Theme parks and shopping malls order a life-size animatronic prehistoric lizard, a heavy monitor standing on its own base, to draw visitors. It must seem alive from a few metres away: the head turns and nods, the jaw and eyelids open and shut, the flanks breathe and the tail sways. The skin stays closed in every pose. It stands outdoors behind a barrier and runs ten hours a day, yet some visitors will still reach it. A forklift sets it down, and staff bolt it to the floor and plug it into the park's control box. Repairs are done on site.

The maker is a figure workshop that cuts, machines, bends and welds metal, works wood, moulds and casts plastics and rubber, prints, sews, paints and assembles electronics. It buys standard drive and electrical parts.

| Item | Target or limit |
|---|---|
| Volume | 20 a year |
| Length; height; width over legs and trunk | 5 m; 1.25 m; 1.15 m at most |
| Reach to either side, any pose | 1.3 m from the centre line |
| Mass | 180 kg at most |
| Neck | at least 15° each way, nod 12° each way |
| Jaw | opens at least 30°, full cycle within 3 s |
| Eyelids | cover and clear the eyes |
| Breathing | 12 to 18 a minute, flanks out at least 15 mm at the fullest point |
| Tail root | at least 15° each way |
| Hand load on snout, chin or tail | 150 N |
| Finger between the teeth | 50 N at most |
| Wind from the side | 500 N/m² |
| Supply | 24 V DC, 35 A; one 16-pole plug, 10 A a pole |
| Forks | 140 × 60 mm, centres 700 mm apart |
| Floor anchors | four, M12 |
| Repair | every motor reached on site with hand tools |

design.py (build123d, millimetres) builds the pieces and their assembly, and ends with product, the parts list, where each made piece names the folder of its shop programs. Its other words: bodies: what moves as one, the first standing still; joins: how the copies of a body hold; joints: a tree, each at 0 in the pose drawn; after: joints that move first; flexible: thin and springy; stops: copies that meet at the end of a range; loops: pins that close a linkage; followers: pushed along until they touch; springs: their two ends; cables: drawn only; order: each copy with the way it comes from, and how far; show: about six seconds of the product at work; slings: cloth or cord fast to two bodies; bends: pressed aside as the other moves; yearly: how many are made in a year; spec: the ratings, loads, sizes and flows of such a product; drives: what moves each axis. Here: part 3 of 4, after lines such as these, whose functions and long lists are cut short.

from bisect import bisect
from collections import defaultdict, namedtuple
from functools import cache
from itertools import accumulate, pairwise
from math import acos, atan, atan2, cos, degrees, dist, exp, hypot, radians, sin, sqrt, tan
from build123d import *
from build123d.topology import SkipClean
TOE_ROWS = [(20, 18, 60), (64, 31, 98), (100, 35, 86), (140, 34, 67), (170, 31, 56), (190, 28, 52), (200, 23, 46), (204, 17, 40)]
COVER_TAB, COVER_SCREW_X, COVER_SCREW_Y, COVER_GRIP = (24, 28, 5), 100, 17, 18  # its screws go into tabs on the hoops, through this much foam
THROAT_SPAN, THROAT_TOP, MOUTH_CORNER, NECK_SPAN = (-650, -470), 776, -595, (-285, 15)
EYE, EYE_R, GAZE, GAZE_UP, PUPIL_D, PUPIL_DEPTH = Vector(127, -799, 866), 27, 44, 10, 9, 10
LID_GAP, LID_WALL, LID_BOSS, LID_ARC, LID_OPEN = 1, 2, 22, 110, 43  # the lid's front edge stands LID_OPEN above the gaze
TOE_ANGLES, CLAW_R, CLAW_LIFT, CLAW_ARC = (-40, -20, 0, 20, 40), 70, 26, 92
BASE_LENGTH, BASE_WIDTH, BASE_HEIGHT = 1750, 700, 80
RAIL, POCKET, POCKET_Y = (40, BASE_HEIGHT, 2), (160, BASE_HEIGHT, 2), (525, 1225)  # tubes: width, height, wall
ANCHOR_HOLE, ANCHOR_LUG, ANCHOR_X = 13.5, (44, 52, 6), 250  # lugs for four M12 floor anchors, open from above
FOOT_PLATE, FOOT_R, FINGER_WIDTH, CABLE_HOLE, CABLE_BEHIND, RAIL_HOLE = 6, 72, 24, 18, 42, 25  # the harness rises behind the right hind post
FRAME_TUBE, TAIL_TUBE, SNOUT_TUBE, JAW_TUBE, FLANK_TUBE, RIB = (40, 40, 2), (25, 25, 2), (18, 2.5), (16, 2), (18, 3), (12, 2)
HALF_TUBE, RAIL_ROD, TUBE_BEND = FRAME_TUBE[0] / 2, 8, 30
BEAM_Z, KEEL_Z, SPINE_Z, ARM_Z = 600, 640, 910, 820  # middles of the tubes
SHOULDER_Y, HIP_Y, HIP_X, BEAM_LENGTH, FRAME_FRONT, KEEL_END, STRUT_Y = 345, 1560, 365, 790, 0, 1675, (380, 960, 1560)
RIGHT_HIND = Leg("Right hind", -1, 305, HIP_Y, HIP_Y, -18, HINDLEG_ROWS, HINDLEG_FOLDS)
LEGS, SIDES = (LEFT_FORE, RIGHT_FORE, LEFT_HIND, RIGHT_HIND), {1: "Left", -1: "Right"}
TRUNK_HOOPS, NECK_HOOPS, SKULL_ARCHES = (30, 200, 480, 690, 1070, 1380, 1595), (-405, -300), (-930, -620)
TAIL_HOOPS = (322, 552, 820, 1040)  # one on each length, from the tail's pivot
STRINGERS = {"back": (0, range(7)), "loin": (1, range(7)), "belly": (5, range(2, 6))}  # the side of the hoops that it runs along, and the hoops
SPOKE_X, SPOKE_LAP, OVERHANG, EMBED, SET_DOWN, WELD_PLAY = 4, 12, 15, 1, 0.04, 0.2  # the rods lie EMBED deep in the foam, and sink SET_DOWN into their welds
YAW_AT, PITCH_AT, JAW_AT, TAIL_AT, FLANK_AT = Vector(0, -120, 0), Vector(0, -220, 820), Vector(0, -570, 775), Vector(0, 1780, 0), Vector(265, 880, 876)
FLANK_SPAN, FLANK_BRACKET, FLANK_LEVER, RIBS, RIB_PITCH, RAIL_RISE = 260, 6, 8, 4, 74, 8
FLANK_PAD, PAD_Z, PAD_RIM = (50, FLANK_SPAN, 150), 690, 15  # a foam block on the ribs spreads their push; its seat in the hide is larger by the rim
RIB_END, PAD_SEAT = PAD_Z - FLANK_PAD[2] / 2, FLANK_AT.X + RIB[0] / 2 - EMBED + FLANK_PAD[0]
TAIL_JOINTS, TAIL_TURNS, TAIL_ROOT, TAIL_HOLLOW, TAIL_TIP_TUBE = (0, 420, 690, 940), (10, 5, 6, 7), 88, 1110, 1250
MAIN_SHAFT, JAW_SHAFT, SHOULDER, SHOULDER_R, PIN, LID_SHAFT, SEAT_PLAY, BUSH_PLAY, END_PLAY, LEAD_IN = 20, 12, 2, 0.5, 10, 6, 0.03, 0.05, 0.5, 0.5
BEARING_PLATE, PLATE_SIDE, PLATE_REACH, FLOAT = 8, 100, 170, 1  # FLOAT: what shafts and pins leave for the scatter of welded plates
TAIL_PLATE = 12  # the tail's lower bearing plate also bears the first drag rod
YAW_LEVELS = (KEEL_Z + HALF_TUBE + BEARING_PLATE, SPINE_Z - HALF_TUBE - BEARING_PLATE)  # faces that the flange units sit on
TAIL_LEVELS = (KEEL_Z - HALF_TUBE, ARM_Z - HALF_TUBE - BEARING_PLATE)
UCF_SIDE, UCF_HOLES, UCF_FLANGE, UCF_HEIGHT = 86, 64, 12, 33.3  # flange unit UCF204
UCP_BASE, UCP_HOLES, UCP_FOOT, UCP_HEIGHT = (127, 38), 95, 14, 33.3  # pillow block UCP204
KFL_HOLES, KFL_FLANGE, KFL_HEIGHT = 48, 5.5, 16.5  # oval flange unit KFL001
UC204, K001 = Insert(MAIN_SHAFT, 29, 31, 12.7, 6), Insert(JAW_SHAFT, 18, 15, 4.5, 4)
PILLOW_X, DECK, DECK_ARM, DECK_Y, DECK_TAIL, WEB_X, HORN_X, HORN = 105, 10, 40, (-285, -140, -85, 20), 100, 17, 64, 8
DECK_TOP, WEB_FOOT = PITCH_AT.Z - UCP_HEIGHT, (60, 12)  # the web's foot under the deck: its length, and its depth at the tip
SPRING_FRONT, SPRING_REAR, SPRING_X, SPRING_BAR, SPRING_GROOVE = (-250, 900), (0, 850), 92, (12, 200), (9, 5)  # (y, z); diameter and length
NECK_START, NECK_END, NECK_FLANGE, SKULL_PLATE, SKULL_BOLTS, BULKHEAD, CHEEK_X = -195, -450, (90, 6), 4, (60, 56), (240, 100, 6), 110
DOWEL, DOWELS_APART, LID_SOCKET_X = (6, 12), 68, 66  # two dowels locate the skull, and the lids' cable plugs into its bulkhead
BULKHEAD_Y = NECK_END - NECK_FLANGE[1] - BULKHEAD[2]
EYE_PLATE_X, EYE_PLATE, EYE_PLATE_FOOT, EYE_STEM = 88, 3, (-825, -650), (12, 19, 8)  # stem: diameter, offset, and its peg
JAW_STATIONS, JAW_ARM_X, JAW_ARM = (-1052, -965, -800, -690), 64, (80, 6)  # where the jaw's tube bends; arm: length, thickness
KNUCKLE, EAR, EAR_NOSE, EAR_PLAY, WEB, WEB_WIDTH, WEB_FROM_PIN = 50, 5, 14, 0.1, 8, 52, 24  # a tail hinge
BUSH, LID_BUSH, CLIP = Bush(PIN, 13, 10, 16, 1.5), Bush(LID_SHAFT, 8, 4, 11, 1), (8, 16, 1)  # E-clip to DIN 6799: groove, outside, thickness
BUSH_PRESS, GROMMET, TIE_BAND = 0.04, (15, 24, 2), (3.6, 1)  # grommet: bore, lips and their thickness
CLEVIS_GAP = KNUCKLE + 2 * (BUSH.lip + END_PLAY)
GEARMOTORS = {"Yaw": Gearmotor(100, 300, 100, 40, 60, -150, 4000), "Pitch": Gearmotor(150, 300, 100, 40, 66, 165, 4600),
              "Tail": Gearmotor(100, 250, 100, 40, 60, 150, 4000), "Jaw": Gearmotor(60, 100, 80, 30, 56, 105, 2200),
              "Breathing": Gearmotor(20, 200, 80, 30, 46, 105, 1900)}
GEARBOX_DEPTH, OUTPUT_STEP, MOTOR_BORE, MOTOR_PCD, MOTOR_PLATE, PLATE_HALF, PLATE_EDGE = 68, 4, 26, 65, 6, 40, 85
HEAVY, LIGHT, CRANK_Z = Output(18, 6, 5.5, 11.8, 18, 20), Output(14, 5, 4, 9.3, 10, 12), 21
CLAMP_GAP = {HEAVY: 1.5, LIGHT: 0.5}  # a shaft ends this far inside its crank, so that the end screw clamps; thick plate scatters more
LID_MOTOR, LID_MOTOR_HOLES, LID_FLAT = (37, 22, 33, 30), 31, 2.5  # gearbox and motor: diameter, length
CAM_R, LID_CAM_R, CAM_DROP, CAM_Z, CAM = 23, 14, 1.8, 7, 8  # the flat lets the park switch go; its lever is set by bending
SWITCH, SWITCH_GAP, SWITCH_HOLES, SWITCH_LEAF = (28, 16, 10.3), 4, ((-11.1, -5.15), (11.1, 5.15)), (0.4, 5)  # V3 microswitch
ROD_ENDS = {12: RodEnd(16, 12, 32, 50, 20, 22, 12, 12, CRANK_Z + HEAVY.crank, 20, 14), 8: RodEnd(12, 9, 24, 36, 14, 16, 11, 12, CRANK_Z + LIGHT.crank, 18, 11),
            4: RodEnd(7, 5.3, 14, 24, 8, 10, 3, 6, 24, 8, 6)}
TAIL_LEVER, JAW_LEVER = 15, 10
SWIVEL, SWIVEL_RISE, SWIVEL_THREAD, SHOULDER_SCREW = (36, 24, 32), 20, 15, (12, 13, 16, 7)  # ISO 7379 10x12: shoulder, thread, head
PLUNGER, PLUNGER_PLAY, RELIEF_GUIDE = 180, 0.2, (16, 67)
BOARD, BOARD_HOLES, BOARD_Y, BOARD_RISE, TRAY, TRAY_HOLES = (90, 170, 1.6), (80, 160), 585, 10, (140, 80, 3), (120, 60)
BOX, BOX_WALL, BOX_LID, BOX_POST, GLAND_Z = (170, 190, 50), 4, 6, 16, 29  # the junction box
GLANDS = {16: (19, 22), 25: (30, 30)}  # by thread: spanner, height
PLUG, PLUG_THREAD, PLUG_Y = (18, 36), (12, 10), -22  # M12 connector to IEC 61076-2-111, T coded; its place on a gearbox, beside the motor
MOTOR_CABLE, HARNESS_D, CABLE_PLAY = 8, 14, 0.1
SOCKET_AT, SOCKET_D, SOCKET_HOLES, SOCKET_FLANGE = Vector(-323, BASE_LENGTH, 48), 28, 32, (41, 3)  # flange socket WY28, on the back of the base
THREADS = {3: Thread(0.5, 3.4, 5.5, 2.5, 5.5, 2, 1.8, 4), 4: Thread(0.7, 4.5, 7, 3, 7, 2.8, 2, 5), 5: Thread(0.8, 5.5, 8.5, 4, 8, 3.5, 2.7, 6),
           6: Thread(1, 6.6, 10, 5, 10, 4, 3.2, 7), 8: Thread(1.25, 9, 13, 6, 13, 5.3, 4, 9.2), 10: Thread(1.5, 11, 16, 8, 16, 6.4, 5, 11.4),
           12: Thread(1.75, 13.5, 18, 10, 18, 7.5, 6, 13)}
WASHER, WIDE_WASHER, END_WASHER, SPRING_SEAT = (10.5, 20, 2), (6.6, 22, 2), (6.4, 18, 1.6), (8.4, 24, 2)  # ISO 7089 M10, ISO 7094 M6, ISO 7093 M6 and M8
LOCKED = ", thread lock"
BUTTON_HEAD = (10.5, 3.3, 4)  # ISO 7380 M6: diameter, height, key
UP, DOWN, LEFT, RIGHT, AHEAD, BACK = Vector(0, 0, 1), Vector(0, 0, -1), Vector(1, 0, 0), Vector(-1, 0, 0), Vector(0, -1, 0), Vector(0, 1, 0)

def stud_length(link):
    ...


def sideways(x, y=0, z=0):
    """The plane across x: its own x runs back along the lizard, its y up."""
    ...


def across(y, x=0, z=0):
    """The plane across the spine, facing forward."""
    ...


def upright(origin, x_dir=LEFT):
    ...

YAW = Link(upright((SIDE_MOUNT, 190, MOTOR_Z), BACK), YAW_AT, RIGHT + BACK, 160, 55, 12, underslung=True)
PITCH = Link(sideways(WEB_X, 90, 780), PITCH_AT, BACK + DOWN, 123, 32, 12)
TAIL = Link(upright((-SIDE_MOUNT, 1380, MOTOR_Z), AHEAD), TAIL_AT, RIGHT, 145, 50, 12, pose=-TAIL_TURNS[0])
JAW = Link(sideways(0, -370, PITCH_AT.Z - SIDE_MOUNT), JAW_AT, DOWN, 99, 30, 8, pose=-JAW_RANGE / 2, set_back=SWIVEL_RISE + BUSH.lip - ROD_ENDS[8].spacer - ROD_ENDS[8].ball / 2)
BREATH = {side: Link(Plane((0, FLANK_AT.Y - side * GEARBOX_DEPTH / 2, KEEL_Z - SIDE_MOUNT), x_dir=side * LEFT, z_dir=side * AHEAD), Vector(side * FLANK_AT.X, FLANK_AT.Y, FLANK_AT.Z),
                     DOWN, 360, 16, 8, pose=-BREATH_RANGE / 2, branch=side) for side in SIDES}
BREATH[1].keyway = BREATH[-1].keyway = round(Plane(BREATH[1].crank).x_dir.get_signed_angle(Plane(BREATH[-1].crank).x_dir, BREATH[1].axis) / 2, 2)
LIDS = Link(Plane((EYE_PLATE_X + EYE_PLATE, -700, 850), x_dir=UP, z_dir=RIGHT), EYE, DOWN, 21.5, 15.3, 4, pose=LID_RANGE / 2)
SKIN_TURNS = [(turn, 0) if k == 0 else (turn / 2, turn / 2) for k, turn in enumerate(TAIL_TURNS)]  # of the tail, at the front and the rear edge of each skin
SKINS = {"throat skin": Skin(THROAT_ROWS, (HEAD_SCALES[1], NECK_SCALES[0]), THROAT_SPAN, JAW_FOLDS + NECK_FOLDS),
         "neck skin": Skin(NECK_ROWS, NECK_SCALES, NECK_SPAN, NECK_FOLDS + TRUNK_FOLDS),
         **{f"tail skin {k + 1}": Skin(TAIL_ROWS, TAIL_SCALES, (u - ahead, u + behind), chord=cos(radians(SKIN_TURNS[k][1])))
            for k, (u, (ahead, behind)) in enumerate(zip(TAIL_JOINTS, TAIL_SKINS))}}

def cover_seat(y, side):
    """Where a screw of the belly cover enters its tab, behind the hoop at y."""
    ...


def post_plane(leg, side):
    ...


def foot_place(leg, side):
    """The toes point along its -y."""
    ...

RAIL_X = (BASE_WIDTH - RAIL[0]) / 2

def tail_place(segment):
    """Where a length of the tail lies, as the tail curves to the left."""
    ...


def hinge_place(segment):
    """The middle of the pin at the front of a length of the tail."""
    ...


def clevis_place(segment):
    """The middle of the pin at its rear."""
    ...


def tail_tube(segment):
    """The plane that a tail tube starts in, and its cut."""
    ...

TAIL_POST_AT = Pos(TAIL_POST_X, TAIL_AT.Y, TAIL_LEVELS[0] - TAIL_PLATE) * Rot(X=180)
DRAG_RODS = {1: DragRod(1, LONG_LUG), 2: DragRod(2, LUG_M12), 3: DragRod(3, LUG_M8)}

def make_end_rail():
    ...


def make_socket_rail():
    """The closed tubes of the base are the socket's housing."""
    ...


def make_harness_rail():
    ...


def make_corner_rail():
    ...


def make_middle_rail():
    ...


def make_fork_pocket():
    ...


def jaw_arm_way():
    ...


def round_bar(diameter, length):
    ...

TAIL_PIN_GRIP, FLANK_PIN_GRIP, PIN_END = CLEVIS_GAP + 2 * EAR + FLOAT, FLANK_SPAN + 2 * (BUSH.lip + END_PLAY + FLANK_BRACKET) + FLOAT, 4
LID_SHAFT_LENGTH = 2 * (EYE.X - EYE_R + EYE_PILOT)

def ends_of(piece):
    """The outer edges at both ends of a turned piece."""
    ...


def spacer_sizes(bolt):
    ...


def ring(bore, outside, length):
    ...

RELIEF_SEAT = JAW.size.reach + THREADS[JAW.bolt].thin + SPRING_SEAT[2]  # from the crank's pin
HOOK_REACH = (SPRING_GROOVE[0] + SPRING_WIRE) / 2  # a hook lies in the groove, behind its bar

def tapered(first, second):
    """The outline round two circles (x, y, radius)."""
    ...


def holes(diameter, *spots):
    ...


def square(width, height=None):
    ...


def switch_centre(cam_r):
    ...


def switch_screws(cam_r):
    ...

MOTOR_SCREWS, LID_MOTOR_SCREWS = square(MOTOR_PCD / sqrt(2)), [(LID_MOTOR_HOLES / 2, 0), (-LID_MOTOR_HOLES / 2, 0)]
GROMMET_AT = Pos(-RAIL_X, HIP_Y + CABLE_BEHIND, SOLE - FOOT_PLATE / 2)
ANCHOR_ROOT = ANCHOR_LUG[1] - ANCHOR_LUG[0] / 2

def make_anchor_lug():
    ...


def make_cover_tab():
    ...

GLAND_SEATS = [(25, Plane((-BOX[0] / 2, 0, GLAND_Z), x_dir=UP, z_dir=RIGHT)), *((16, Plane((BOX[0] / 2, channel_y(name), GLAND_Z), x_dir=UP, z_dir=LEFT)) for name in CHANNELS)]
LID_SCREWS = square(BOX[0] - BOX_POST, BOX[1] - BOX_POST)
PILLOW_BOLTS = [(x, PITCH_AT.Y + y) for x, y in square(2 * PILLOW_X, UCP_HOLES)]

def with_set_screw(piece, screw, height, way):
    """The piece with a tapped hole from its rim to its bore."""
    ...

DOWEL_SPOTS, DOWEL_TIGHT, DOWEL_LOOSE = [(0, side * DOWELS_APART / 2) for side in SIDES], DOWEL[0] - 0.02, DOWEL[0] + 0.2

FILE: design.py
def make_clevis_ear():
    """Round the pin at the origin; its rear edge lies flush with the web."""
    half = [(WEB_WIDTH / 2, -WEB_FROM_PIN - WEB), (WEB_WIDTH / 2, -EAR_NOSE + 4), (EAR_NOSE, EAR_NOSE)]
    with BuildPart() as ear:
        with BuildSketch() as outline:
            Polygon(*half, *((-x, y) for x, y in half[::-1]), align=None)
            fillet([v for v in outline.vertices() if v.Y > -WEB_FROM_PIN], 8)
            Circle((PIN + EAR_PLAY) / 2, mode=Mode.SUBTRACT)
        extrude(amount=EAR)
    return ear.part


def make_tail_lug(kind):
    """It stands out along x from its welded end, and is tapped for a drag rod's bolt."""
    size, (_, bolt, length, root) = ROD_ENDS[kind.bolt], kind
    with BuildPart() as lug:
        with BuildSketch():
            add(tapered((0, 0, root / 2), (length, 0, size.tip)))
            split(bisect_by=Plane.YZ)
            add(holes(bolt, (length, 0)), mode=Mode.SUBTRACT)
        extrude(amount=size.arm)
    return lug.part


# ---------------------------------------------------------------- bought parts
def make_cap_screw(d, length):
    with BuildPart() as screw:
        Cylinder(d / 2, length, align=(Align.CENTER, Align.CENTER, Align.MAX))
        Cylinder(THREADS[d].head / 2, d, align=(Align.CENTER, Align.CENTER, Align.MIN))
        with BuildSketch(Plane.XY.offset(d)):
            RegularPolygon(THREADS[d].key / 2, 6, major_radius=False)
        extrude(amount=-0.55 * d, mode=Mode.SUBTRACT)
    return screw.part


def make_button_screw(length):
    head, height, key = BUTTON_HEAD
    with BuildPart() as screw:
        with BuildSketch(Plane.XZ):
            with BuildLine():
                Polyline((key / 2 + 0.5, height), (0, height), (0, -length), (3, -length), (3, 0), (head / 2, 0), (head / 2, 0.5))
                RadiusArc((head / 2, 0.5), (key / 2 + 0.5, height), -0.6 * head)
            make_face()
        revolve(axis=Axis.Z)
        with BuildSketch(Plane.XY.offset(height)):
            RegularPolygon(key / 2, 6, major_radius=False)
        extrude(amount=-2, mode=Mode.SUBTRACT)
    return screw.part


def make_shoulder_screw():
    """Its shoulder seats on z = 0."""
    shoulder, thread, head, height = SHOULDER_SCREW
    with BuildPart() as screw:
        add([Pos(Z=-thread) * round_bar(JAW.bolt, thread), round_bar(PIN - SEAT_PLAY, shoulder), Pos(Z=shoulder) * round_bar(head, height)])
        with BuildSketch(Plane.XY.offset(shoulder + height)):
            RegularPolygon(PIN / 4, 6, major_radius=False)
        extrude(amount=-4, mode=Mode.SUBTRACT)
    return screw.part


def make_dowel():
    with BuildPart() as dowel:
        add(round_bar(*DOWEL))
        chamfer(ends_of(dowel), DOWEL[0] / 10)
    return dowel.part


def make_hex_bolt(d, length):
    with BuildPart() as bolt:
        with BuildSketch():
            RegularPolygon(THREADS[d].flats / 2, 6, major_radius=False)
        extrude(amount=THREADS[d].hexagon)
        Cylinder(d / 2, length, align=(Align.CENTER, Align.CENTER, Align.MAX))
    return bolt.part


def make_set_screw(d, length):
    with BuildPart() as screw:
        Cylinder(d / 2, length, align=(Align.CENTER, Align.CENTER, Align.MAX))
        chamfer(screw.edges().sort_by(Axis.Z)[0], d / 10)
        with BuildSketch():
            RegularPolygon(d / 4, 6, major_radius=False)
        extrude(amount=-0.39 * length, mode=Mode.SUBTRACT)
    return screw.part


def make_nut(d, lock):
    size = THREADS[d]
    with BuildPart() as nut:
        with BuildSketch():
            RegularPolygon(size.flats / 2, 6, major_radius=False)
        extrude(amount=0.74 * size.lock if lock else size.thin)
        if lock:
            Cylinder(0.47 * size.flats, size.lock, align=(Align.CENTER, Align.CENTER, Align.MIN))
        Hole(d / 2)
    return nut.part


def make_stud(link):
    with BuildPart() as stud:
        Cylinder(link.bolt / 2, stud_length(link), align=(Align.CENTER, Align.CENTER, Align.MAX))
    return stud.part


def make_e_clip():
    groove, outside, thickness = CLIP
    with BuildPart() as clip:
        add(ring(groove, outside, thickness))
        Box(outside, 0.85 * groove, thickness, align=(Align.MIN, Align.CENTER, Align.MIN), mode=Mode.SUBTRACT)
    return clip.part


def make_bush(size):
    """Its flange lies on z = 0."""
    with BuildPart() as bush:
        Cylinder(size.flange / 2, size.lip, align=(Align.CENTER, Align.CENTER, Align.MIN))
        Cylinder((size.outside + BUSH_PRESS) / 2, size.length - size.lip, align=(Align.CENTER, Align.CENTER, Align.MAX))
        Hole((size.bore + BUSH_PLAY) / 2)
    return bush.part


def make_grommet():
    bore, lips, lip = GROMMET
    with BuildPart() as grommet:
        Cylinder(CABLE_HOLE / 2, FOOT_PLATE)
        with Locations(*((0, 0, side * (FOOT_PLATE + lip) / 2) for side in SIDES)):
            Cylinder(lips / 2, lip)
        Hole(bore / 2)
    return grommet.part


def make_cable_tie(width, height, corner):
    """Drawn tight round a bundle of this size, with its head toward y."""
    band, thickness = TIE_BAND
    with BuildPart() as tie:
        with BuildSketch():
            RectangleRounded(width + 2 * thickness, height + 2 * thickness, corner + thickness)
            with Locations((0, height / 2)):
                Rectangle(5, 4, align=(Align.CENTER, Align.MIN))
            RectangleRounded(width, height, corner, mode=Mode.SUBTRACT)
        extrude(amount=band / 2, both=True)
    return tie.part


def key_bar(output, length):
    """From the foot of the key's seat, on the shaft's x side."""
    with BuildPart() as key:
        with Locations((output.seat, 0, output_length(output) - output.key_length)):
            Box(output.key, output.key, length, align=(Align.MIN, Align.CENTER, Align.MIN))
    return key.part


def make_key(output):
    return key_bar(output, output.key_length)


def insert_room(size, play):
    """An inner ring about the middle of its race; its set screw is toward z."""
    with BuildPart() as room_:
        with Locations((0, 0, -size.race)):
            Cylinder(size.outside / 2 + play, size.length, align=(Align.CENTER, Align.CENTER, Align.MIN))
        Cylinder(0.7 * size.outside + play, size.race + 2 * play)
    return room_.part


def ring_screw_z(size):
    return size.length - size.race - size.screw / 2 - 1.2


def make_inner_ring(size):
    with BuildPart() as inner:
        add(insert_room(size, 0))
        Hole(size.bore / 2)
        chamfer([e for e in inner.edges().filter_by(GeomType.CIRCLE) if e.radius < size.bore / 2 + 0.01], SHOULDER_R)
    return with_set_screw(inner.part, size.screw, ring_screw_z(size), LEFT)


UCF_RACE, KFL_RACE = UCF_HEIGHT - UC204.length + UC204.race, KFL_HEIGHT - K001.length + K001.race


def make_flange_unit():
    with BuildPart() as housing:
        with BuildSketch():
            RectangleRounded(UCF_SIDE, UCF_SIDE, 11)
            add(holes(12, *square(UCF_HOLES)), mode=Mode.SUBTRACT)
        extrude(amount=UCF_FLANGE)
        Cylinder(30, 25, align=(Align.CENTER, Align.CENTER, Align.MIN))
        fillet(housing.edges().sort_by(Axis.Z)[-1], 4)
        Hole(UC204.outside / 2 + BUSH_PLAY)
        add(Pos(Z=UCF_RACE) * insert_room(UC204, BUSH_PLAY), mode=Mode.SUBTRACT)
    return housing.part


def make_pillow_block():
    """About its shaft along z; its foot is toward -y."""
    with BuildPart() as housing:
        with BuildSketch(Plane.XZ.offset(UCP_HEIGHT)):
            RectangleRounded(*UCP_BASE, 8)
            with Locations((UCP_HOLES / 2, 0), (-UCP_HOLES / 2, 0)):
                SlotOverall(19, 13, mode=Mode.SUBTRACT)
        extrude(amount=-UCP_FOOT)
        with BuildSketch():
            Circle(31)
            Rectangle(62, UCP_HEIGHT, align=(Align.CENTER, Align.MAX))
        extrude(amount=10, both=True)
        add(insert_room(UC204, BUSH_PLAY), mode=Mode.SUBTRACT)
    return housing.part


def make_oval_unit():
    with BuildPart() as housing:
        with BuildSketch():
            add([tapered((0, 0, 19), (side * KFL_HOLES / 2, 0, 7.5)) for side in SIDES])
            add(holes(7, (KFL_HOLES / 2, 0), (-KFL_HOLES / 2, 0)), mode=Mode.SUBTRACT)
        extrude(amount=KFL_FLANGE)
        Cylinder(16, 10.5, align=(Align.CENTER, Align.CENTER, Align.MIN))
        Hole(K001.outside / 2 + BUSH_PLAY)
        add(Pos(Z=KFL_RACE) * insert_room(K001, BUSH_PLAY), mode=Mode.SUBTRACT)
    return housing.part


def ball_radius(bolt):
    return hypot(ROD_ENDS[bolt].ball / 2, spacer_sizes(bolt)[1] / 2)


def make_rod_end(bolt):
    """Its shank points along x."""
    size = ROD_ENDS[bolt]
    with BuildPart() as end:
        Cylinder(size.head / 2, size.eye)
        with BuildSketch(Plane.YZ.offset(size.reach)):
            Circle(size.shank / 2)
        extrude(amount=size.head / 2 + 1 - size.reach)
        with BuildSketch(Plane.YZ.offset(size.head / 2 + 1)):
            Circle(size.eye / 2 - 0.2)
        extrude(amount=-3)
        Sphere(ball_radius(bolt) + BUSH_PLAY, mode=Mode.SUBTRACT)
        with Locations(Plane.YZ.offset(size.reach)):
            Hole(bolt / 2, size.depth)
    return end.part


def make_rod_end_ball(bolt):
    with BuildPart() as ball:
        Sphere(ball_radius(bolt))
        Box(4 * bolt, 4 * bolt, ROD_ENDS[bolt].ball, mode=Mode.INTERSECT)
        Hole((bolt + BUSH_PLAY) / 2)
    return ball.part


def worm_axis(name):
    """From the side of the gearbox toward the end of the motor."""
    size = GEARMOTORS[name]
    way = LEFT * (size.length / abs(size.length))
    return Plane(way * size.box / 2 + Vector(0, size.centres, -GEARBOX_DEPTH / 2), x_dir=BACK, z_dir=way)


def output_room(diameter, depth, play, through=0):
    """An output shaft inside its gearbox, whose face is z = 0."""
    with BuildPart() as room_:
        Cylinder(diameter / 2 + play, (depth if through else depth - 4) + 2 * play, align=(Align.CENTER, Align.CENTER, Align.MAX))
        with Locations((0, 0, -depth / 2)):
            Cylinder(diameter + play, depth / 4 + 2 * play)
    return room_.part


def motor_socket(name):
    """The foot of a gearmotor's connector, beside its motor."""
    axis = worm_axis(name)
    return axis.shift_origin((axis.origin.X, PLUG_Y, axis.origin.Z))


def make_gearmotor(name, output):
    size, axis = GEARMOTORS[name], worm_axis(name)
    with BuildPart() as case:
        with BuildSketch():
            with Locations((0, -size.box / 2)):
                RectangleRounded(size.box, size.box / 2 + size.centres + size.can / 2, 12, align=(Align.CENTER, Align.MIN))
        extrude(amount=-GEARBOX_DEPTH)
        with BuildSketch(axis):
            RectangleRounded(size.can, size.can, 10)
        extrude(amount=36 if size.ratio > 100 else 8)  # the first stage, or a flange
        with BuildSketch(axis):
            Circle(size.can / 2 - 0.5)
        extrude(amount=abs(size.length))
        with BuildSketch(motor_socket(name)):
            Circle(PLUG_THREAD[0] / 2)
        extrude(amount=PLUG_THREAD[1])
        add(output_room(output.d, GEARBOX_DEPTH, BUSH_PLAY, name == "Breathing"), mode=Mode.SUBTRACT)
        with Locations(*MOTOR_SCREWS):
            Hole(3, 13)
    return case.part


def keyed(link):
    """Where a gearmotor's shaft lies, with its key toward x."""
    return link.crank * Rot(Z=link.keyway)


def shaft_ends(name):
    return [Location(), turned_over(Location(), GEARBOX_DEPTH)][:1 + (name == "Breathing")]


def output_length(output):
    return CRANK_Z + output.crank - CLAMP_GAP[output]


END_THREAD = 17  # M6 centre hole to DIN 332 D


def make_output_shaft(name, output):
    """Each end has a shoulder, a lead-in, an open key seat and a tapped centre."""
    with BuildPart() as end:
        add(round_bar(output.d - SEAT_PLAY, output_length(output)))
        chamfer(ends_of(end)[1], 2 * LEAD_IN)
        add(round_bar(output.d + OUTPUT_STEP, CAM_Z - END_PLAY).moved(Pos(Z=END_PLAY)))
        add(key_bar(output, output.crank), mode=Mode.SUBTRACT)
        with Locations((0, 0, output_length(output))):
            Hole(3, END_THREAD)
    with BuildPart() as shaft:
        add(output_room(output.d, GEARBOX_DEPTH, 0, name == "Breathing"))
        add([place * end.part for place in shaft_ends(name)])
    return shaft.part


def make_lid_gearmotor():
    box, box_length, can, can_length = LID_MOTOR
    with BuildPart() as case:
        Cylinder(box / 2, box_length, align=(Align.CENTER, Align.CENTER, Align.MAX))
        Cylinder(can / 2, box_length + can_length, align=(Align.CENTER, Align.CENTER, Align.MAX))
        add(output_room(LID_SHAFT, box_length, BUSH_PLAY), mode=Mode.SUBTRACT)
        with Locations(*LID_MOTOR_SCREWS):
            Hole(1.5, 7)
    return case.part


def make_lid_output():
    with BuildPart() as shaft:
        add(output_room(LID_SHAFT, LID_MOTOR[1], 0))
        add(round_bar(LID_SHAFT - SEAT_PLAY, LIDS.size.top))
        chamfer(ends_of(shaft)[1], LEAD_IN - 0.1)
        with Locations((-LID_FLAT, 0, CAM_Z + CAM)):
            Box(LID_SHAFT, LID_SHAFT, LIDS.size.top, align=(Align.MAX, Align.CENTER, Align.MIN), mode=Mode.SUBTRACT)
    return shaft.part


def make_park_switch():
    with BuildPart() as switch:
        with BuildSketch():
            RectangleRounded(*SWITCH[:2], 2)
            add(holes(3.1, *SWITCH_HOLES), mode=Mode.SUBTRACT)
        extrude(amount=SWITCH[2])
    return switch.part


def make_switch_lever():
    """It leaves the switch's face, and presses on the cam, even on its flat."""
    thickness, width = SWITCH_LEAF
    face, root, reach = -SWITCH[1] / 2, 3 - SWITCH[0] / 2, -SWITCH[1] / 2 - SWITCH_GAP - CAM_DROP - 0.1
    with BuildPart() as leaf:
        with BuildSketch(Plane.XY.offset(SWITCH[2] / 2 - 1)):
            Polygon((root, face), (root, reach), (8, reach), (8, reach + thickness), (root + thickness, reach + thickness), (root + thickness, face), align=None)
        extrude(amount=width)
    return leaf.part


def make_junction_box():
    """Its floor lies on z = 0; it has bosses for the board, posts for the lid and threaded entries."""
    width, length, depth = BOX
    with BuildPart() as box:
        with BuildSketch():
            RectangleRounded(width, length, 6)
        extrude(amount=depth)
        with BuildSketch(Plane.XY.offset(BOX_WALL)):
            Rectangle(width - 2 * BOX_WALL, length - 2 * BOX_POST)
            Rectangle(width - 2 * BOX_POST, length - 2 * BOX_WALL)
        extrude(amount=depth, mode=Mode.SUBTRACT)
        extrude(holes(7, *square(*BOARD_HOLES)), BOARD_RISE)
        for spots, diameter, top, deep in ((square(*BOARD_HOLES), 3, BOARD_RISE, 8), (LID_SCREWS, 4, depth, 12), (square(*TRAY_HOLES), THREADS[4].clear, BOX_WALL, BOX_WALL)):
            with Locations(*((*spot, top) for spot in spots)):
                Hole(diameter / 2, deep)
        for thread, seat in GLAND_SEATS:
            with Locations(seat):
                Hole(thread / 2, BOX_WALL)
    return box.part


def make_box_lid():
    with BuildPart() as lid:
        with BuildSketch():
            RectangleRounded(*BOX[:2], 6)
            add(holes(THREADS[4].clear, *LID_SCREWS), mode=Mode.SUBTRACT)
        extrude(amount=BOX_LID)
    return lid.part


def make_gland(thread, cable_d):
    """Its hexagon seats on z = 0."""
    flats, height = GLANDS[thread]
    with BuildPart() as gland:
        Cylinder(flats / 2 - 0.5, height, align=(Align.CENTER, Align.CENTER, Align.MIN))
        fillet(ends_of(gland)[1], 3)
        with BuildSketch():
            RegularPolygon(flats / 2, 6, major_radius=False)
        extrude(amount=5)
        Cylinder(thread / 2, 8, align=(Align.CENTER, Align.CENTER, Align.MAX))
        Hole(cable_d / 2 + CABLE_PLAY)
    return gland.part


def make_plug():
    """It screws onto a connector that stands on z = 0."""
    with BuildPart() as plug:
        add(round_bar(*PLUG))
        chamfer(ends_of(plug)[1], 3)
        add(round_bar(PLUG_THREAD[0], PLUG_THREAD[1] + 2), mode=Mode.SUBTRACT)
    return plug.part


def make_lid_socket():
    """Its hexagon seats on z = 0, and its thread stands through the bulkhead."""
    with BuildPart() as socket:
        with BuildSketch():
            RegularPolygon(PLUG[0] / 2, 6, major_radius=False)
        extrude(amount=8)
        Cylinder(PLUG_THREAD[0] / 2, BULKHEAD[2] + PLUG_THREAD[1], align=(Align.CENTER, Align.CENTER, Align.MAX))
    return socket.part


def make_socket():
    side, thickness = SOCKET_FLANGE
    with BuildPart() as socket:
        with BuildSketch():
            RectangleRounded(side, side, 4)
            add(holes(3.2, *square(SOCKET_HOLES)), mode=Mode.SUBTRACT)
        extrude(amount=thickness)
        with Locations((0, 0, -1)):
            Cylinder(SOCKET_D / 2, 38)
        with Locations((0, 0, 18)):
            Hole(SOCKET_D / 2 - 2, 12)
    return socket.part


# ---------------------------------------------------------------- the build, step by step
PLACES, BODIES, JOINS = defaultdict(list), defaultdict(list, frame=[]), []


class Stage:
    """What is put together on one bench. Its pieces move with its body, unless they name their own."""

    def __init__(self, name, body=None):
        self.name, self.body, self.steps = name, body or name, []

    def also(self, piece, place, body=None, **joins):
        """Adds a copy to the last step, and gives its name."""
        PLACES[piece].append(Location(place) if isinstance(place, Plane) else place)
        copy = f"{piece}-{len(PLACES[piece])}"
        BODIES[body or self.body].append(copy)
        JOINS.extend([copy, other, kind] for kind, others in joins.items() for other in ([others] if isinstance(others, str) else others))
        self.steps[-1]["put"].append(copy)
        return copy

    def step(self, *moves):
        """moves: the way out again, from the place."""
        way = {"path": [listed(move) for move in moves]} if len(moves) > 1 else {"from": listed(moves[0].normalized()), "travel": round(moves[0].length)} if moves else {}
        self.steps.append({"put": [], **way})

    def put(self, piece, place, *moves, **words):
        self.step(*moves)
        return self.also(piece, place, **words)

    def screw(self, piece, places, travel, *moves, **words):
        """Fasteners and rings, which go on along their own z."""
        return [self.put(piece, place, local(place, z=travel), *moves, **words) for place in places]

    def tie(self, piece, place, on):
        self.steps.append({"put": [], "in_place": "tied"})
        self.also(piece, place, tie=on)

    def take(self, other, *moves):
        self.steps.append({"group": other.name, "steps": other.steps})
        self.step(*moves)
        self.steps[-1]["put"].append("@" + other.name)


def listed(vector):
    return [round(v, 4) + 0 for v in vector]


def local(place, x=0, y=0, z=0):
    """A move in a place's own directions."""
    return (place * Pos(x, y, z)).position - place.position

def lying(start, way):
    return Plane(start, x_dir=UP.cross(way), z_dir=way)


def facing(side, x, y, z):
    """Across x on either side, facing out."""
    return Location(Plane((side * x, y, z), x_dir=side * BACK, z_dir=side * LEFT))


def about(side):
    """Turns what is drawn for the left side round to the right."""
    return Rot(Z=90 - 90 * side)


def turned_over(place, depth):
    return place * Pos(Z=-depth) * Rot(X=180)


def under(link, place, thickness=None):
    """A crank or lever lies under the seat of its spacer."""
    return place * Pos(Z=-(thickness or link.size.arm))


def fit_unit(stage, housing, insert, size, place, race, body, travel):
    """A bearing unit goes on its shaft, and its set screw is tightened."""
    stage.put(housing, place, local(place, z=travel), body=body)
    stage.also(insert, place * Pos(Z=race))
    stage.screw(f"Set screw M{size.screw}x{size.screw}{LOCKED}", [place * Pos((size.bore - SEAT_PLAY) / 2 + size.screw, 0, race + ring_screw_z(size)) * Rot(Y=90)], 20)


def flange_places(at, levels):
    return [Pos(at.X, at.Y, levels[0]), Pos(at.X, at.Y, levels[1]) * Rot(X=180)]


def bolt_down(stage, places, grip, d=10, length=35, bolt="Bolt", nut_way=(), bolt_way=(), **words):
    for place in places:
        stage.screw(f"{bolt} M{d}x{length}", [place], length + 1, *bolt_way, **words)
        stage.screw(f"Lock nut M{d}", [turned_over(place, grip)], length - grip + 1, *nut_way, **words)


def bolt_flanges(at, levels, lower_plate=BEARING_PLATE):
    for place, plate in zip(flange_places(at, levels), (lower_plate, BEARING_PLATE)):
        bolt_down(figure, [turned_over(place * Pos(spot), plate) for spot in square(UCF_HOLES)], plate + UCF_FLANGE, length=35 if plate == BEARING_PLATE else 40)


def fit_switch(stage, link, plate, cam, radius, bore, crank):
    seat = link.motor * Pos(Z=plate)
    cam = stage.put(cam, link.motor * Pos(Z=CAM_Z), link.axis * 45, body=crank)
    stage.screw(f"Set screw M4x8{LOCKED}", [link.motor * Pos(0, (SEAT_PLAY - bore) / 2 - 8, CAM_Z + CAM / 2) * Rot(X=90)], 25, body=crank)
    switch = seat * Pos(switch_centre(radius))
    stage.put("Park switch", switch, link.axis * 40)
    CAM_LEVERS.append([stage.also("Park switch lever", switch), cam])
    stage.screw(f"Cap screw M3x{16 if plate == MOTOR_PLATE else 14}{LOCKED}", [seat * Pos(spot) * Pos(Z=SWITCH[2]) for spot in switch_screws(radius)], 25)


def fit_crank(stage, link, body):
    output, end = link.output, link.motor * Pos(Z=link.size.top)
    stage.screw(f"Collar {output.d}", [link.motor * Pos(Z=CAM_Z + CAM)], 30, body=body)
    stage.put(f"Key {output.key}", keyed(link), local(keyed(link), x=15), body=body)
    stage.put(f"Crank {link.throw}", link.crank * Pos(Z=CRANK_Z), link.axis * 30, body=body)
    washer, size = ("Wide washer", WIDE_WASHER) if output is HEAVY else ("End washer", END_WASHER)
    stage.screw(washer, [end], 10, body=body)
    stage.screw(f"Button screw M6x16{LOCKED}", [end * Pos(Z=size[2])], 20, body=body)
    stage.screw(f"Spacer M{link.bolt}", link.pins[:1], 15, body=body)


def fit_drive(stage, name, link, *moves):
    """A worm gearmotor with its park switch, its crank and its plug."""
    crank = f"{name.lower()} crank"
    stage.put(f"{name} gearmotor", link.motor, link.axis * -(link.size.top + 5), *moves)
    stage.also(f"{name} gearmotor shaft", keyed(link), body=crank)
    stage.screw(f"Cap screw M6x16{LOCKED}", [link.motor * Pos(*spot, MOTOR_PLATE) for spot in MOTOR_SCREWS], 25)
    fit_switch(stage, link, MOTOR_PLATE, f"Park cam {link.output.d}", CAM_R, link.output.d, crank)
    fit_crank(stage, link, crank)
    stage.screw("Plug", [link.motor * Location(motor_socket(name))], 15)


def bolt_eye(stage, link, end, body, *moves):
    size = link.size
    length = size.ball + size.spacer + size.arm
    stage.screw(f"Cap screw M{link.bolt}x{length}{LOCKED}", [link.pins[end] * Pos(Z=size.spacer + size.ball)], length + 2, *moves, body=body)


def fit_link(stage, link, name, stud, crank, moved, *moves, on_crank=True):
    """A threaded rod with a rod end locked on each end, bolted to the lever and the crank."""
    size, m, rod = link.size, f"M{link.bolt}", Stage(f"{name} rod")
    rod.put(stud, link.eyes[0] * Pos(X=(link.length - stud_length(link)) / 2) * Rot(Y=-90))
    for eye, ball, body in zip(link.eyes, link.balls, (crank, moved)):
        rod.screw(f"Thin nut {m}", [eye * Pos(X=size.reach) * Rot(Y=90)], -size.reach)
        rod.put(f"Rod end {m}", eye, local(eye, x=-size.reach))
        rod.also(f"Rod end ball {m}", ball, body=body)
    stage.screw(f"Spacer {m}", link.pins[1:], 15, body=moved)
    stage.take(rod, *moves)
    bolt_eye(stage, link, 1, moved)
    if on_crank:
        bolt_eye(stage, link, 0, crank)
    LINKS.append((link, rod.body, crank, rod.body, moved))


def fit_jaw_rod(stage, seat):
    """The sprung rod, on its pivot in the jaw's lever. Gives the swivel, the two copies that stop it, and the spring."""
    rod, along = Stage("jaw rod"), lambda x: JAW.eyes[0] * Pos(X=x) * Rot(Y=90)
    plunger = rod.put(f"Cap screw M8x{PLUNGER}", along(JAW.length + SWIVEL[0] / 2))
    swivel = rod.put("Swivel", JAW.eyes[1], local(JAW.eyes[1], x=PLUNGER + 5), body="jaw swivel")
    guide, spring = (rod.screw(piece, [along(RELIEF_SEAT)], -PLUNGER)[0] for piece in ("Spring guide", "Relief spring"))
    rod.screw("Spring seat", [along(RELIEF_SEAT - SPRING_SEAT[2])], -JAW.size.reach)
    rod.screw("Thin nut M8", [along(JAW.size.reach)], -JAW.size.reach)
    rod.put("Rod end M8", JAW.eyes[0], local(JAW.eyes[0], x=-JAW.size.reach))
    rod.also("Rod end ball M8", JAW.eyes[0], body="jaw crank")
    stage.screw("Bush", JAW.pins[1:], 15, press=seat)
    stage.take(rod, LEFT * 2, DOWN * 200)
    stage.screw(f"Shoulder screw{LOCKED}", [turned_over(JAW.pins[1], -BUSH.lip)], 30, body="jaw swivel")
    LINKS.append((JAW, rod.body, "jaw crank", "jaw swivel", "jaw"))
    return swivel, (plunger, guide), spring


def fit_bushes(stage, place, length, seat):
    for end in (place * Pos(Z=length / 2), turned_over(place, length / 2)):
        stage.screw("Bush", [end], 15, press=seat)


def fit_pin(stage, piece, place, grip, body):
    stage.screw(piece, [place], grip + 2 * PIN_END + 2, body=body)
    for end in (place, turned_over(place, 0)):
        stage.put("E-clip", end * Pos(Z=grip / 2 + 0.05), local(end, x=-20), body=body)


def fit_lining(stage, piece, teeth, way, half):
    """A lining with its teeth pushed through from behind."""
    lining = stage.put(piece, Location(), glue=half)
    return lining, stage.put(teeth, Location(), UP * way * 120, glue=[lining, half])


def fit_hide(stage, piece, place, on, *moves):
    """Both halves, glued to what lies under them and to each other. moves: as for the left half."""
    halves = {}
    for side, name in SIDES.items():
        seams = [*on[side], *halves.values()]
        halves[side] = stage.put(f"{name} {piece}", place, *(local(place, side * m.X, m.Y, m.Z) for m in moves), glue=seams)
    return halves


def fit_skin(name, place, *ends):
    """Both halves of a skin, sewn together and glued to the foam of two bodies. ends: each body with its halves; the skin counts with the first."""
    halves = []
    for side, hand in SIDES.items():
        halves.append(figure.put(f"{hand} {name}", place, local(place, x=side * 300), body=ends[0][0], glue=[foam[side] for _, foam in ends], sew=halves))
    SLINGS.extend([half, *(body for body, _ in ends)] for half in halves)


def on_each_side(*pairs):
    return {side: [pair[side] for pair in pairs] for side in SIDES}


CAM_LEVERS, LINKS, SLINGS = [], [], []
figure = Stage("frame")

# The base: a mitred frame with two fork pockets; all welds are MAG fillets or butts
pockets, corners, rail_z = [], {}, BASE_HEIGHT / 2
for k, (way, y) in enumerate(((1, RAIL[0] / 2), (-1, BASE_LENGTH - RAIL[0] / 2))):
    middles = [figure.put("Middle rail", lying((side * RAIL_X, POCKET_Y[0] + POCKET[0] / 2, rail_z), BACK), UP * 100, weld=pockets) for side in SIDES] if k else []
    pockets.append(figure.put("Fork pocket", lying((-BASE_WIDTH / 2, POCKET_Y[k], rail_z), LEFT), *[UP * 100] * k, weld=middles))
    for side in SIDES:
        corners[side, k] = figure.put("Harness rail" if k and side < 0 else "Corner rail", Plane((side * RAIL_X, y, rail_z), x_dir=side * RIGHT, z_dir=way * BACK), UP * 100, weld=pockets[k])
    end_rail = figure.put("Socket rail" if k else "End rail", lying((-way * RAIL_X, y, rail_z), way * LEFT), UP * 100, weld=[corners[side, k] for side in SIDES])
for y, tube in ((POCKET_Y[0] + POCKET[0] / 2, pockets[0]), (BASE_LENGTH, end_rail)):
    for side in SIDES:
        figure.put("Anchor lug", Pos(side * ANCHOR_X, y + ANCHOR_ROOT), BACK * 60, weld=tube)

# The legs and the trunk's truss
feet, posts = {}, {}
for leg in LEGS:
    feet[leg.name] = figure.put("Foot plate", foot_place(leg, leg.side) * Pos(Z=-FOOT_PLATE), UP * 100, weld=corners[leg.side, int(leg.top_y == HIP_Y)])
    posts[leg.name] = figure.put("Hind post" if leg.top_y == HIP_Y else f"{leg.name} post",
                                 Pos(Y=HIP_Y) * about(leg.side) * Pos(Y=-HIP_Y) * Location(post_plane(leg, 1)[0]) if leg.top_y == HIP_Y else post_plane(leg, leg.side)[0],
                                 UP * 100, weld=feet[leg.name])
beams = [figure.put("Cross beam", lying((-BEAM_LENGTH / 2, y, BEAM_Z), LEFT), UP * 100, weld=[posts[leg.name] for leg in LEGS if leg.top_y == y]) for y in (SHOULDER_Y, HIP_Y)]
keel = figure.put("Keel", lying((0, FRAME_FRONT, KEEL_Z), BACK), UP * 100, weld=beams)
struts = [figure.put("Strut", upright((0, y, KEEL_Z + HALF_TUBE)), UP * 100, weld=keel) for y in STRUT_Y]
spine = figure.put("Spine", lying((0, FRAME_FRONT, SPINE_Z), BACK), UP * 100, weld=struts)
tail_arm = figure.put("Tail arm", lying((0, STRUT_Y[-1] + HALF_TUBE, ARM_Z), BACK), BACK * 100, weld=struts[-1])
for at, (bottom, top), upper, way, lower, thickness in ((YAW_AT, YAW_LEVELS, spine, 1, "Bearing plate", BEARING_PLATE), (TAIL_AT, TAIL_LEVELS, tail_arm, -1, "Tail bearing plate", TAIL_PLATE)):
    plates = [figure.put(piece, Pos(at.X, at.Y, z) * about(way), way * AHEAD * 200, weld=tube) for piece, z, tube in ((lower, bottom - thickness, keel), ("Bearing plate", top, upper))]
figure.put("Tail post", TAIL_POST_AT, DOWN * 60, weld=plates[0])
for link in (YAW, TAIL, BREATH[1]):
    figure.put("Motor plate", link.motor, local(link.motor, y=-100), weld=keel)
flank_places = {side: Pos(Y=FLANK_AT.Y) * about(side) * Pos(FLANK_AT.X, 0, FLANK_AT.Z) for side in SIDES}
for side, place in flank_places.items():
    for y in (FLANK_SPAN / 2 + BUSH.lip + END_PLAY + FLANK_BRACKET, -FLANK_SPAN / 2 - BUSH.lip - END_PLAY):
        figure.put("Flank bracket", place * Location(across(y, -FLANK_AT.X)), side * LEFT * 100, weld=spine)
tray_place = Pos(0, BOARD_Y, KEEL_Z - HALF_TUBE) * Rot(X=180)
figure.put("Board tray", tray_place, DOWN * 100, weld=keel)

# The cage goes on in two halves, with a short weld wherever a stringer crosses a hoop; then the frame is painted
trunk_hoops = [{} for _ in TRUNK_HOOPS]
for side, name in SIDES.items():
    cage = Stage(f"{name.lower()} cage", "frame")
    cage.step()
    for k, y in enumerate(TRUNK_HOOPS):
        trunk_hoops[k][side] = cage.also(f"Trunk hoop {k + 1}", Pos(Y=y) * about(side), weld=[spine, keel])
    for line, (_, hoops) in STRINGERS.items():
        cage.put(f"{name} {line} stringer", Location(), UP * 300 if line == "belly" else DOWN * 160, side * RIGHT * 400, weld=[trunk_hoops[k][side] for k in hoops])
    for y, hoops in zip(TRUNK_HOOPS[2:-1], trunk_hoops[2:-1]):
        cage.put("Cover tab", cover_seat(y, side), BACK * 40, weld=hoops[side])
    figure.take(cage, side * LEFT * 500)

# The junction box with its board, the socket, and the drives in the trunk
junction, box_place = Stage("junction box", "frame"), tray_place * Pos(Z=TRAY[2])
junction.put("Junction box", box_place)
junction.screw("Junction board", [box_place * Pos(Z=BOARD_RISE)], 60)
junction.screw("Cap screw M3x8", [box_place * Pos(*spot, BOARD_RISE + BOARD[2]) for spot in square(*BOARD_HOLES)], 60)
for thread, seat in GLAND_SEATS:
    junction.screw(f"Gland M{thread}", [box_place * Location(seat)], 20)
figure.take(junction, DOWN * 360, LEFT * 600)
figure.screw("Cap screw M4x8", [box_place * Pos(*spot, BOX_WALL) for spot in square(*TRAY_HOLES)], 60)
figure.screw("Box lid", [box_place * Pos(Z=BOX[2])], 320)
figure.screw("Cap screw M4x16", [box_place * Pos(*spot, BOX[2] + BOX_LID) for spot in LID_SCREWS], 20)
figure.screw("Grommet", [GROMMET_AT], 20, snap=feet[RIGHT_HIND.name])
socket_place = Location(Plane(SOCKET_AT, x_dir=LEFT, z_dir=BACK))
figure.screw("Socket", [socket_place], 60)
figure.screw(f"Cap screw M3x6{LOCKED}", [socket_place * Pos(*spot, SOCKET_FLANGE[1]) for spot in square(SOCKET_HOLES)], 20)
fit_drive(figure, "Yaw", YAW, BACK * 78, DOWN * 58, BACK * 142, DOWN * 290)
fit_drive(figure, "Tail", TAIL, AHEAD * 70, RIGHT * 500)
fit_drive(figure, "Breathing", BREATH[1], LEFT * 400)
figure.screw("Cam spacer", [BREATH[-1].motor * Pos(Z=CAM_Z)], 40, body="breathing crank")
fit_crank(figure, BREATH[-1], "breathing crank")

# The flanks
ribs = {}
for side, place in flank_places.items():
    flank, axis = Stage(f"{SIDES[side].lower()} flank"), place * Location(across(0))
    tube = flank.put("Flank tube", axis * Pos(Z=-FLANK_SPAN / 2))
    flank.screw("Flank lever", [under(BREATH[side], BREATH[side].lever, FLANK_LEVER)], 100, weld=tube)
    tips = place * Pos(Z=RIB_END + SET_DOWN - FLANK_AT.Z)
    ribs[side] = [flank.put("Flank rib", tips * Pos(Y=(k - (RIBS - 1) / 2) * RIB_PITCH), DOWN * 100, weld=tube) for k in range(RIBS)]
    flank.put("Flank rail", tips * Location(across(FLANK_SPAN / 2, SET_DOWN - (RIB[0] + RAIL_ROD) / 2, RAIL_RISE)), BACK * (FLANK_SPAN + 20), weld=ribs[side])
    fit_bushes(flank, axis, FLANK_SPAN, tube)
    figure.take(flank, side * LEFT * 300)
    fit_pin(figure, "Flank pin", axis, FLANK_PIN_GRIP, "frame")
    fit_link(figure, BREATH[side], flank.name, "Breathing rod", "breathing crank", flank.body, BREATH[side].axis * 20, DOWN * 60, side * LEFT * 500)

# The yoke, which turns the neck
yoke = Stage("yoke")
shaft = yoke.put("Yaw shaft", Pos(YAW_AT.X, YAW_AT.Y, (sum(YAW_LEVELS) - FLOAT) / 2))
deck = yoke.put("Yoke deck", Pos(Z=DECK_TOP - DECK), UP * 120, weld=shaft)
yoke.put("Yaw lever", under(YAW, YAW.lever), DOWN * 80, weld=shaft)
uprights = [yoke.put(piece, sideways(x), way, weld=deck) for piece, x, way in (("Yoke web", WEB_X, BACK * 110), ("Spring post", -WEB_X - MOTOR_PLATE, UP * 100))]
yoke.put("Spring bar", sideways(0, *SPRING_REAR), LEFT * 200, weld=uprights)
fit_drive(yoke, "Pitch", PITCH, BACK * 200)
for place in flange_places(YAW_AT, YAW_LEVELS):
    fit_unit(yoke, "Flange unit", "Flange unit ring", UC204, place, UCF_RACE, "frame", -40)
figure.take(yoke, AHEAD * 500)
bolt_flanges(YAW_AT, YAW_LEVELS)
fit_link(figure, YAW, "yaw", "Yaw rod", "yaw crank", "yoke", local(YAW.eyes[0], y=-60), BACK * 200, LEFT * 500)

# The neck, which nods
neck, pitch_axis = Stage("neck", "head"), Location(sideways(*PITCH_AT))
shaft = neck.put("Pitch shaft", pitch_axis)
neck_beam = neck.put("Neck beam", lying((0, NECK_START, PITCH_AT.Z), AHEAD), LEFT * 160, weld=shaft)
neck.put("Pitch lever", under(PITCH, PITCH.lever), LEFT * 80, weld=shaft)
horn_turn = Rot(Z=degrees(atan2(SPRING_FRONT[1] - PITCH_AT.Z, SPRING_FRONT[0] - PITCH_AT.Y)))
horns = [neck.put("Spring horn", pitch_axis * horn_turn * Pos(Z=side * (HORN_X + HORN / 2) - HORN / 2), side * LEFT * 100, weld=shaft) for side in SIDES]
neck.put("Spring bar", sideways(0, *SPRING_FRONT), LEFT * 200, weld=horns)
flange_place = Location(across(NECK_END, z=PITCH_AT.Z))
neck_flange = neck.put("Neck flange", flange_place, AHEAD * 60, weld=neck_beam)
neck_hoops = [neck.put(f"Neck hoop {k + 1}", Pos(Y=y), DOWN * 250, weld=neck_beam) for k, y in enumerate(NECK_HOOPS)]
neck.put("Motor plate", JAW.motor, DOWN * 15, BACK * 300, weld=neck_beam)
neck.screw("Dowel", [flange_place * Pos(spot) for spot in DOWEL_SPOTS], 20, press=neck_flange)
fit_drive(neck, "Jaw", JAW, BACK * 300)
for side in SIDES:
    fit_unit(neck, "Pillow block", "Pillow block ring", UC204, facing(side, PILLOW_X, PITCH_AT.Y, PITCH_AT.Z), 0, "yoke", 50)
fit_link(neck, PITCH, "pitch", "Pitch rod", "pitch crank", "head", LEFT * 200, on_crank=False)
figure.take(neck, UP * 2, AHEAD * 500)
pillow_feet = [Pos(*spot, DECK_TOP + UCP_FOOT) for spot in PILLOW_BOLTS]
figure.screw("Washer M10", pillow_feet, 10, body="yoke")
bolt_down(figure, [place * Pos(Z=WASHER[2]) for place in pillow_feet], WASHER[2] + UCP_FOOT + DECK, length=40, body="yoke")
bolt_eye(figure, PITCH, 0, "pitch crank")
hook = (Vector(0, *SPRING_REAR) - Vector(0, *SPRING_FRONT)).normalized() * HOOK_REACH
spring_ends = [(Vector(side * SPRING_X, *SPRING_FRONT) - hook, Vector(side * SPRING_X, *SPRING_REAR) + hook) for side in SIDES]
springs = [figure.put("Balance spring", Location(lying(front, hook)) * Rot(Z=90), LEFT * front.X, body="yoke") for front, _ in spring_ends]

# The skull, with the eyes and their lids
skull = Stage("skull", "head")
bulkhead = skull.put("Bulkhead", across(BULKHEAD_Y + BULKHEAD[2], z=PITCH_AT.Z))
snout = skull.put("Snout tube", Location(), AHEAD * 60, weld=bulkhead)
for side in SIDES:
    skull.put("Cheek plate", sideways(side * (CHEEK_X + SKULL_PLATE / 2) - SKULL_PLATE / 2, JAW_AT.Y, JAW_AT.Z), side * LEFT * 60, weld=bulkhead)
arches = [skull.put(f"Skull arch {k + 1}", Pos(Y=y), UP * 100, weld=snout) for k, y in enumerate(SKULL_ARCHES)]
eye_plates = {side: skull.put("Eye plate", sideways(side * (EYE_PLATE_X + EYE_PLATE / 2) - EYE_PLATE / 2), UP * 100, weld=snout) for side in SIDES}
for side in SIDES:
    skull.screw("Lid bush", [facing(side, EYE_PLATE_X + EYE_PLATE, EYE.Y, EYE.Z)], 15, press=eye_plates[side])
lid_socket = Location(across(BULKHEAD_Y, LID_SOCKET_X, PITCH_AT.Z))
skull.screw("Lid socket", [lid_socket], 25)
skull.put("Lid gearmotor", LIDS.motor, LEFT * 60)
skull.also("Lid gearmotor shaft", LIDS.crank, body="lid crank")
skull.screw(f"Cap screw M3x8{LOCKED}", [LIDS.motor * Pos(*spot, EYE_PLATE) for spot in LID_MOTOR_SCREWS], 20)
fit_switch(skull, LIDS, EYE_PLATE, "Lid cam", LID_CAM_R, LID_SHAFT, "lid crank")
skull.put("Lid crank", under(LIDS, LIDS.crank * Pos(Z=LIDS.size.top)), RIGHT * 20, body="lid crank")
skull.put("Lid lever", under(LIDS, LIDS.lever), UP * 60, body="lids")
lid_rise = GAZE_UP + LID_OPEN + LID_ARC / 2
lid_shaft = skull.put("Lid shaft", Location(sideways(0, EYE.Y, EYE.Z)) * Rot(Z=-lid_rise), RIGHT * (LID_SHAFT_LENGTH + 10), body="lids")
for arm, seat, body in ((LIDS.crank * Pos(Z=LIDS.size.top), LID_FLAT, "lid crank"), (LIDS.lever, (LID_SHAFT - SEAT_PLAY) / 2, "lids")):
    skull.screw(f"Set screw M3x5{LOCKED}", [arm * Pos(-seat - 5, 0, -LIDS.size.arm / 2) * Rot(Y=-90)], 15, body=body)
skull.screw("Spacer M4", LIDS.pins[:1], 15, body="lid crank")
fit_link(skull, LIDS, "lid", "Lid rod", "lid crank", "lids", RIGHT * 30, BACK * 40, UP * 100)
for side in SIDES:
    raised = lambda angle: Pos(side * EYE.X, EYE.Y, EYE.Z) * Rot(X=-angle) * Rot(Y=90 - 90 * side)
    skull.put("Eye", raised(GAZE_UP), side * LEFT * 60, glue=eye_plates[side])
    skull.also("Eyelid", raised(lid_rise), body="lids", glue=lid_shaft)
left = skull.put("Left head hide", Location(), LEFT * 250, glue=arches)
mouth = Stage("upper lining", "head")
palate, teeth = fit_lining(mouth, "Palate", "Upper teeth", 1, left)
tongue = mouth.put("Tongue", Location(), DOWN * 100, body="tongue", glue=palate)
skull.take(mouth, RIGHT * 400)
head_hide = {1: left, -1: skull.put("Right head hide", Location(), RIGHT * 250, glue=[*arches, left, palate, teeth])}

# The lower jaw
jaw, jaw_axis = Stage("jaw"), Location(sideways(*JAW_AT))
shaft = jaw.put("Jaw shaft", jaw_axis)
jaw_lever = jaw.put("Jaw lever", under(JAW, JAW.lever, JAW_LEVER), LEFT * 100, weld=shaft)
arm_turn = Rot(Z=degrees(atan2(jaw_arm_way().Z, jaw_arm_way().Y)))
arms = [jaw.put("Jaw arm", jaw_axis * arm_turn * Pos(Z=side * (JAW_ARM_X + JAW_ARM[1] / 2) - JAW_ARM[1] / 2), side * LEFT * 60, weld=shaft) for side in SIDES]
jawbone = jaw.put("Jaw tube", Location(), jaw_arm_way() * 100, weld=arms)
swivel, relief_stops, relief_spring = fit_jaw_rod(jaw, jaw_lever)
ovals = [facing(-side, -CHEEK_X, JAW_AT.Y, JAW_AT.Z) for side in SIDES]
for place in ovals:
    fit_unit(jaw, "Oval unit", "Oval unit ring", K001, place, KFL_RACE, "head", -25)
left = jaw.put("Left jaw hide", Location(), LEFT * 250, glue=jawbone)
mouth = Stage("lower lining", "jaw")
floor, teeth = fit_lining(mouth, "Mouth floor", "Lower teeth", -1, left)
jaw.take(mouth, RIGHT * 400)
jaw_hide = {1: left, -1: jaw.put("Right jaw hide", Location(), RIGHT * 250, glue=[jawbone, left, floor, teeth])}
skull.take(jaw, DOWN * 300)
bolt_down(skull, [turned_over(place * Pos(X=x), SKULL_PLATE) for place in ovals for x in (KFL_HOLES / 2, -KFL_HOLES / 2)], KFL_FLANGE + SKULL_PLATE, 6, 20, "Cap screw", (DOWN * 24, BACK * 250))
figure.take(skull, AHEAD * 300)
for x, z in square(*SKULL_BOLTS):
    bolt_down(figure, [Location(across(BULKHEAD_Y, x, PITCH_AT.Z + z))], BULKHEAD[2] + NECK_FLANGE[1], 8, 25, nut_way=(10 * x * LEFT,), bolt_way=(x * RIGHT, DOWN * 300), body="head")
bolt_eye(figure, JAW, 0, "jaw crank", BACK * 40, LEFT * 200)
lid_plug = turned_over(lid_socket, BULKHEAD[2])
figure.screw("Plug", [lid_plug], 15, LEFT * 60, AHEAD * 12, LEFT * 200, body="head")

# The tail: the crank swings the first length, and a drag rod curls each of the other three
tail, tubes, tail_hoops = [Stage(f"tail {k + 1}") for k in range(len(TAIL_JOINTS))], [], []
for k, length in enumerate(tail):
    if k:
        root = length.put("Knuckle", hinge_place(k))
    else:
        shaft = length.put("Tail shaft", Pos(TAIL_AT.X, TAIL_AT.Y, (sum(TAIL_LEVELS) - FLOAT) / 2))
        root = length.put("Tail lever", under(TAIL, TAIL.lever, TAIL_LEVER), UP * 140, weld=shaft)
    plane = tail_tube(k)[0]
    tubes.append(length.put(f"Tail tube {k + 1}", plane, plane.z_dir * 60, weld=root))
    tail_hoops.append(length.put(f"Tail hoop {k + 1}", tail_place(k) * Pos(Y=TAIL_HOOPS[k]), plane.z_dir * 250, weld=tubes[k]))
    if k + 1 < len(tail):
        web = length.put("Clevis web", clevis_place(k) * Location(across(-WEB_FROM_PIN)), plane.z_dir * 60, weld=tubes[k])
        length.screw("Clevis ear", [clevis_place(k) * Rot(Y=turn) * Pos(Z=CLEVIS_GAP / 2) for turn in (0, 180)], 30, weld=web)
    for number, end, seat in ((k, 0, root), (k + 2, 1, tubes[k])):
        if drag := DRAG_RODS.get(number):
            length.put(drag.lug.name, drag.lugs[end], local(drag.lugs[end], x=30), weld=seat)
    if k:
        drag = DRAG_RODS[k]
        fit_bushes(length, hinge_place(k), KNUCKLE, root)
        fit_link(figure, drag, f"tail {k + 1} drag", f"Drag rod {k}", length.body, tail[k - 2].body if k > 1 else "frame",
                 local(drag.pins[1], z=4), local(drag.eyes[0], x=-drag.length / 2), RIGHT * 8, local(drag.eyes[0], x=-drag.length / 2 - 50), on_crank=False)
        figure.take(length, local(hinge_place(k), y=200))
        fit_pin(figure, "Tail pin", hinge_place(k), TAIL_PIN_GRIP, tail[k - 1].body)
        figure.put(f"Spacer M{drag.bolt}", drag.pins[0], local(drag.pins[0], x=40), body=length.body)
        bolt_eye(figure, drag, 0, length.body)
    else:
        for place in flange_places(TAIL_AT, TAIL_LEVELS):
            fit_unit(length, "Flange unit", "Flange unit ring", UC204, place, UCF_RACE, "frame", -40)
        fit_link(length, TAIL, "tail", "Tail rod", "tail crank", length.body, UP * 100, on_crank=False)
        figure.take(length, BACK * 600)
        bolt_flanges(TAIL_AT, TAIL_LEVELS, TAIL_PLATE)
        bolt_eye(figure, TAIL, 0, "tail crank")

# Cable ties: on the right hind post, the keel, the front strut, the spine, the pitch gearmotor and the neck beam
LEAD, LOOM = MOTOR_CABLE + 2 * CABLE_PLAY, HARNESS_D + 2 * CABLE_PLAY
KEEL_TIES, TAIL_TIE, STRUT_TIE, SPINE_TIES, NECK_TIE = (790, 990), 1160, 770, (270, 115), -275
PITCH_TIE, POST_TIE = 310, Location(post_plane(RIGHT_HIND, -1)[0]) * Pos(Z=300) * Rot(Z=90)
MOTOR_TIE = PITCH.motor * Location(worm_axis("Pitch")) * Pos(Z=22) * Rot(Z=-90)
figure.tie("Post tie", POST_TIE * Pos(X=LOOM / 2), posts[RIGHT_HIND.name])
figure.tie("Cable tie", across(PITCH_TIE, -LEAD / 2, SPINE_Z), spine)
for y in KEEL_TIES:
    figure.tie("Keel tie", across(y, (LEAD - LOOM) / 2, KEEL_Z), keel)
figure.tie("Cable tie", across(TAIL_TIE, LEAD / 2, KEEL_Z), keel)
figure.tie("Cable tie", upright((LEAD / 2, STRUT_Y[0], STRUT_TIE)), struts[0])
for y in SPINE_TIES:
    figure.tie("Cable tie", across(y, LEAD / 2, SPINE_Z), spine)
figure.body = "yoke"
figure.tie("Motor tie", MOTOR_TIE * Pos(X=LEAD / 2), "Pitch gearmotor-1")
figure.body = "head"
figure.tie("Cable tie", Location(across(NECK_TIE, z=PITCH_AT.Z + LEAD / 2)) * Rot(Z=90), neck_beam)

# The hide. Every seam but the belly cover's is glued or sewn, and brushed over with silicone
neck_hide = fit_hide(figure, "neck hide", Location(), {side: [*neck_hoops, head_hide[side]] for side in SIDES}, LEFT * 300)
figure.body = "frame"
for side, hand in SIDES.items():
    figure.put("Flank pad", Pos(side * (PAD_SEAT - FLANK_PAD[0] / 2), FLANK_AT.Y, RIB_END), side * LEFT * 150, body=f"{hand.lower()} flank", glue=ribs[side])
chest = fit_hide(figure, "chest hide", Location(), on_each_side(*trunk_hoops[:2]), LEFT * 40, AHEAD * 200, LEFT * 400)
rump = fit_hide(figure, "rump hide", Location(), on_each_side(trunk_hoops[-1]), LEFT * 30, BACK * 60, LEFT * 400)
fit_hide(figure, "flank hide", Location(), on_each_side(*trunk_hoops[2:-1], chest, rump), LEFT * 500)
fit_skin("throat skin", Pos(Y=THROAT_SPAN[0]), ("jaw", jaw_hide), ("head", neck_hide))
fit_skin("neck skin", Pos(Y=NECK_SPAN[0]), ("head", neck_hide), ("frame", chest))
ahead = ("frame", rump)
for k, length in enumerate(tail):
    figure.body, name = length.body, f"tail skin {k + 1}"
    foam = fit_hide(figure, f"tail hide {k + 1}", tail_place(k), dict.fromkeys(SIDES, [tail_hoops[k], *[tubes[k]] * (length is tail[-1])]), LEFT * 300)
    fit_skin(name, (tail_place(k - 1) if k else Pos(TAIL_AT)) * Pos(Y=SKINS[name].span[0]) * Rot(Z=-SKIN_TURNS[k][0]), (length.body, foam), ahead)
    ahead = (length.body, foam)
figure.body = "frame"
for leg in LEGS:
    halves = []
    for way, half in ((-1, "front"), (1, "rear")):
        halves.append(figure.put(f"{leg.name}leg {half} hide", Location(), Vector(leg.side * 30, way * 30), Vector(leg.side * 250, way * 120), glue=[posts[leg.name], feet[leg.name], *halves]))
    place = foot_place(leg, leg.side)
    toes = figure.put("Hind toes" if leg.top_y == HIP_Y else f"{leg.name} toes", place, local(place, y=-200), glue=[feet[leg.name], halves[0]])
    for angle in TOE_ANGLES:
        claw = place * Rot(Z=angle) * Pos(Y=-TOE_ROWS[-1][0])
        figure.put("Claw", claw, local(claw, y=-60), glue=[toes, feet[leg.name]])
figure.put("Belly cover", Location(), DOWN * 150)
cover_screws = [turned_over(cover_seat(y, side), COVER_GRIP) for y in TRUNK_HOOPS[2:-1] for side in SIDES]
figure.screw("Wide washer", cover_screws, 30)
figure.screw(f"Button screw M6x25{LOCKED}", [place * Pos(Z=WIDE_WASHER[2]) for place in cover_screws], 45)


def copies(name, piece):
    return [place * piece for place in PLACES[name]]


if __name__ == "__main__":
    assembly = Compound(children=[
        *copies("End rail", make_end_rail()),  # End rail
        *copies("Corner rail", make_corner_rail()),  # Corner rail
        *copies("Middle rail", make_middle_rail()),  # Middle rail
        *copies("Fork pocket", make_fork_pocket()),  # Fork pocket
        *copies("Socket rail", make_socket_rail()),  # Socket rail
        *copies("Harness rail", make_harness_rail()),  # Harness rail
        *copies("Anchor lug", make_anchor_lug()),  # Anchor lug
        *copies("Cover tab", make_cover_tab()),  # Cover tab
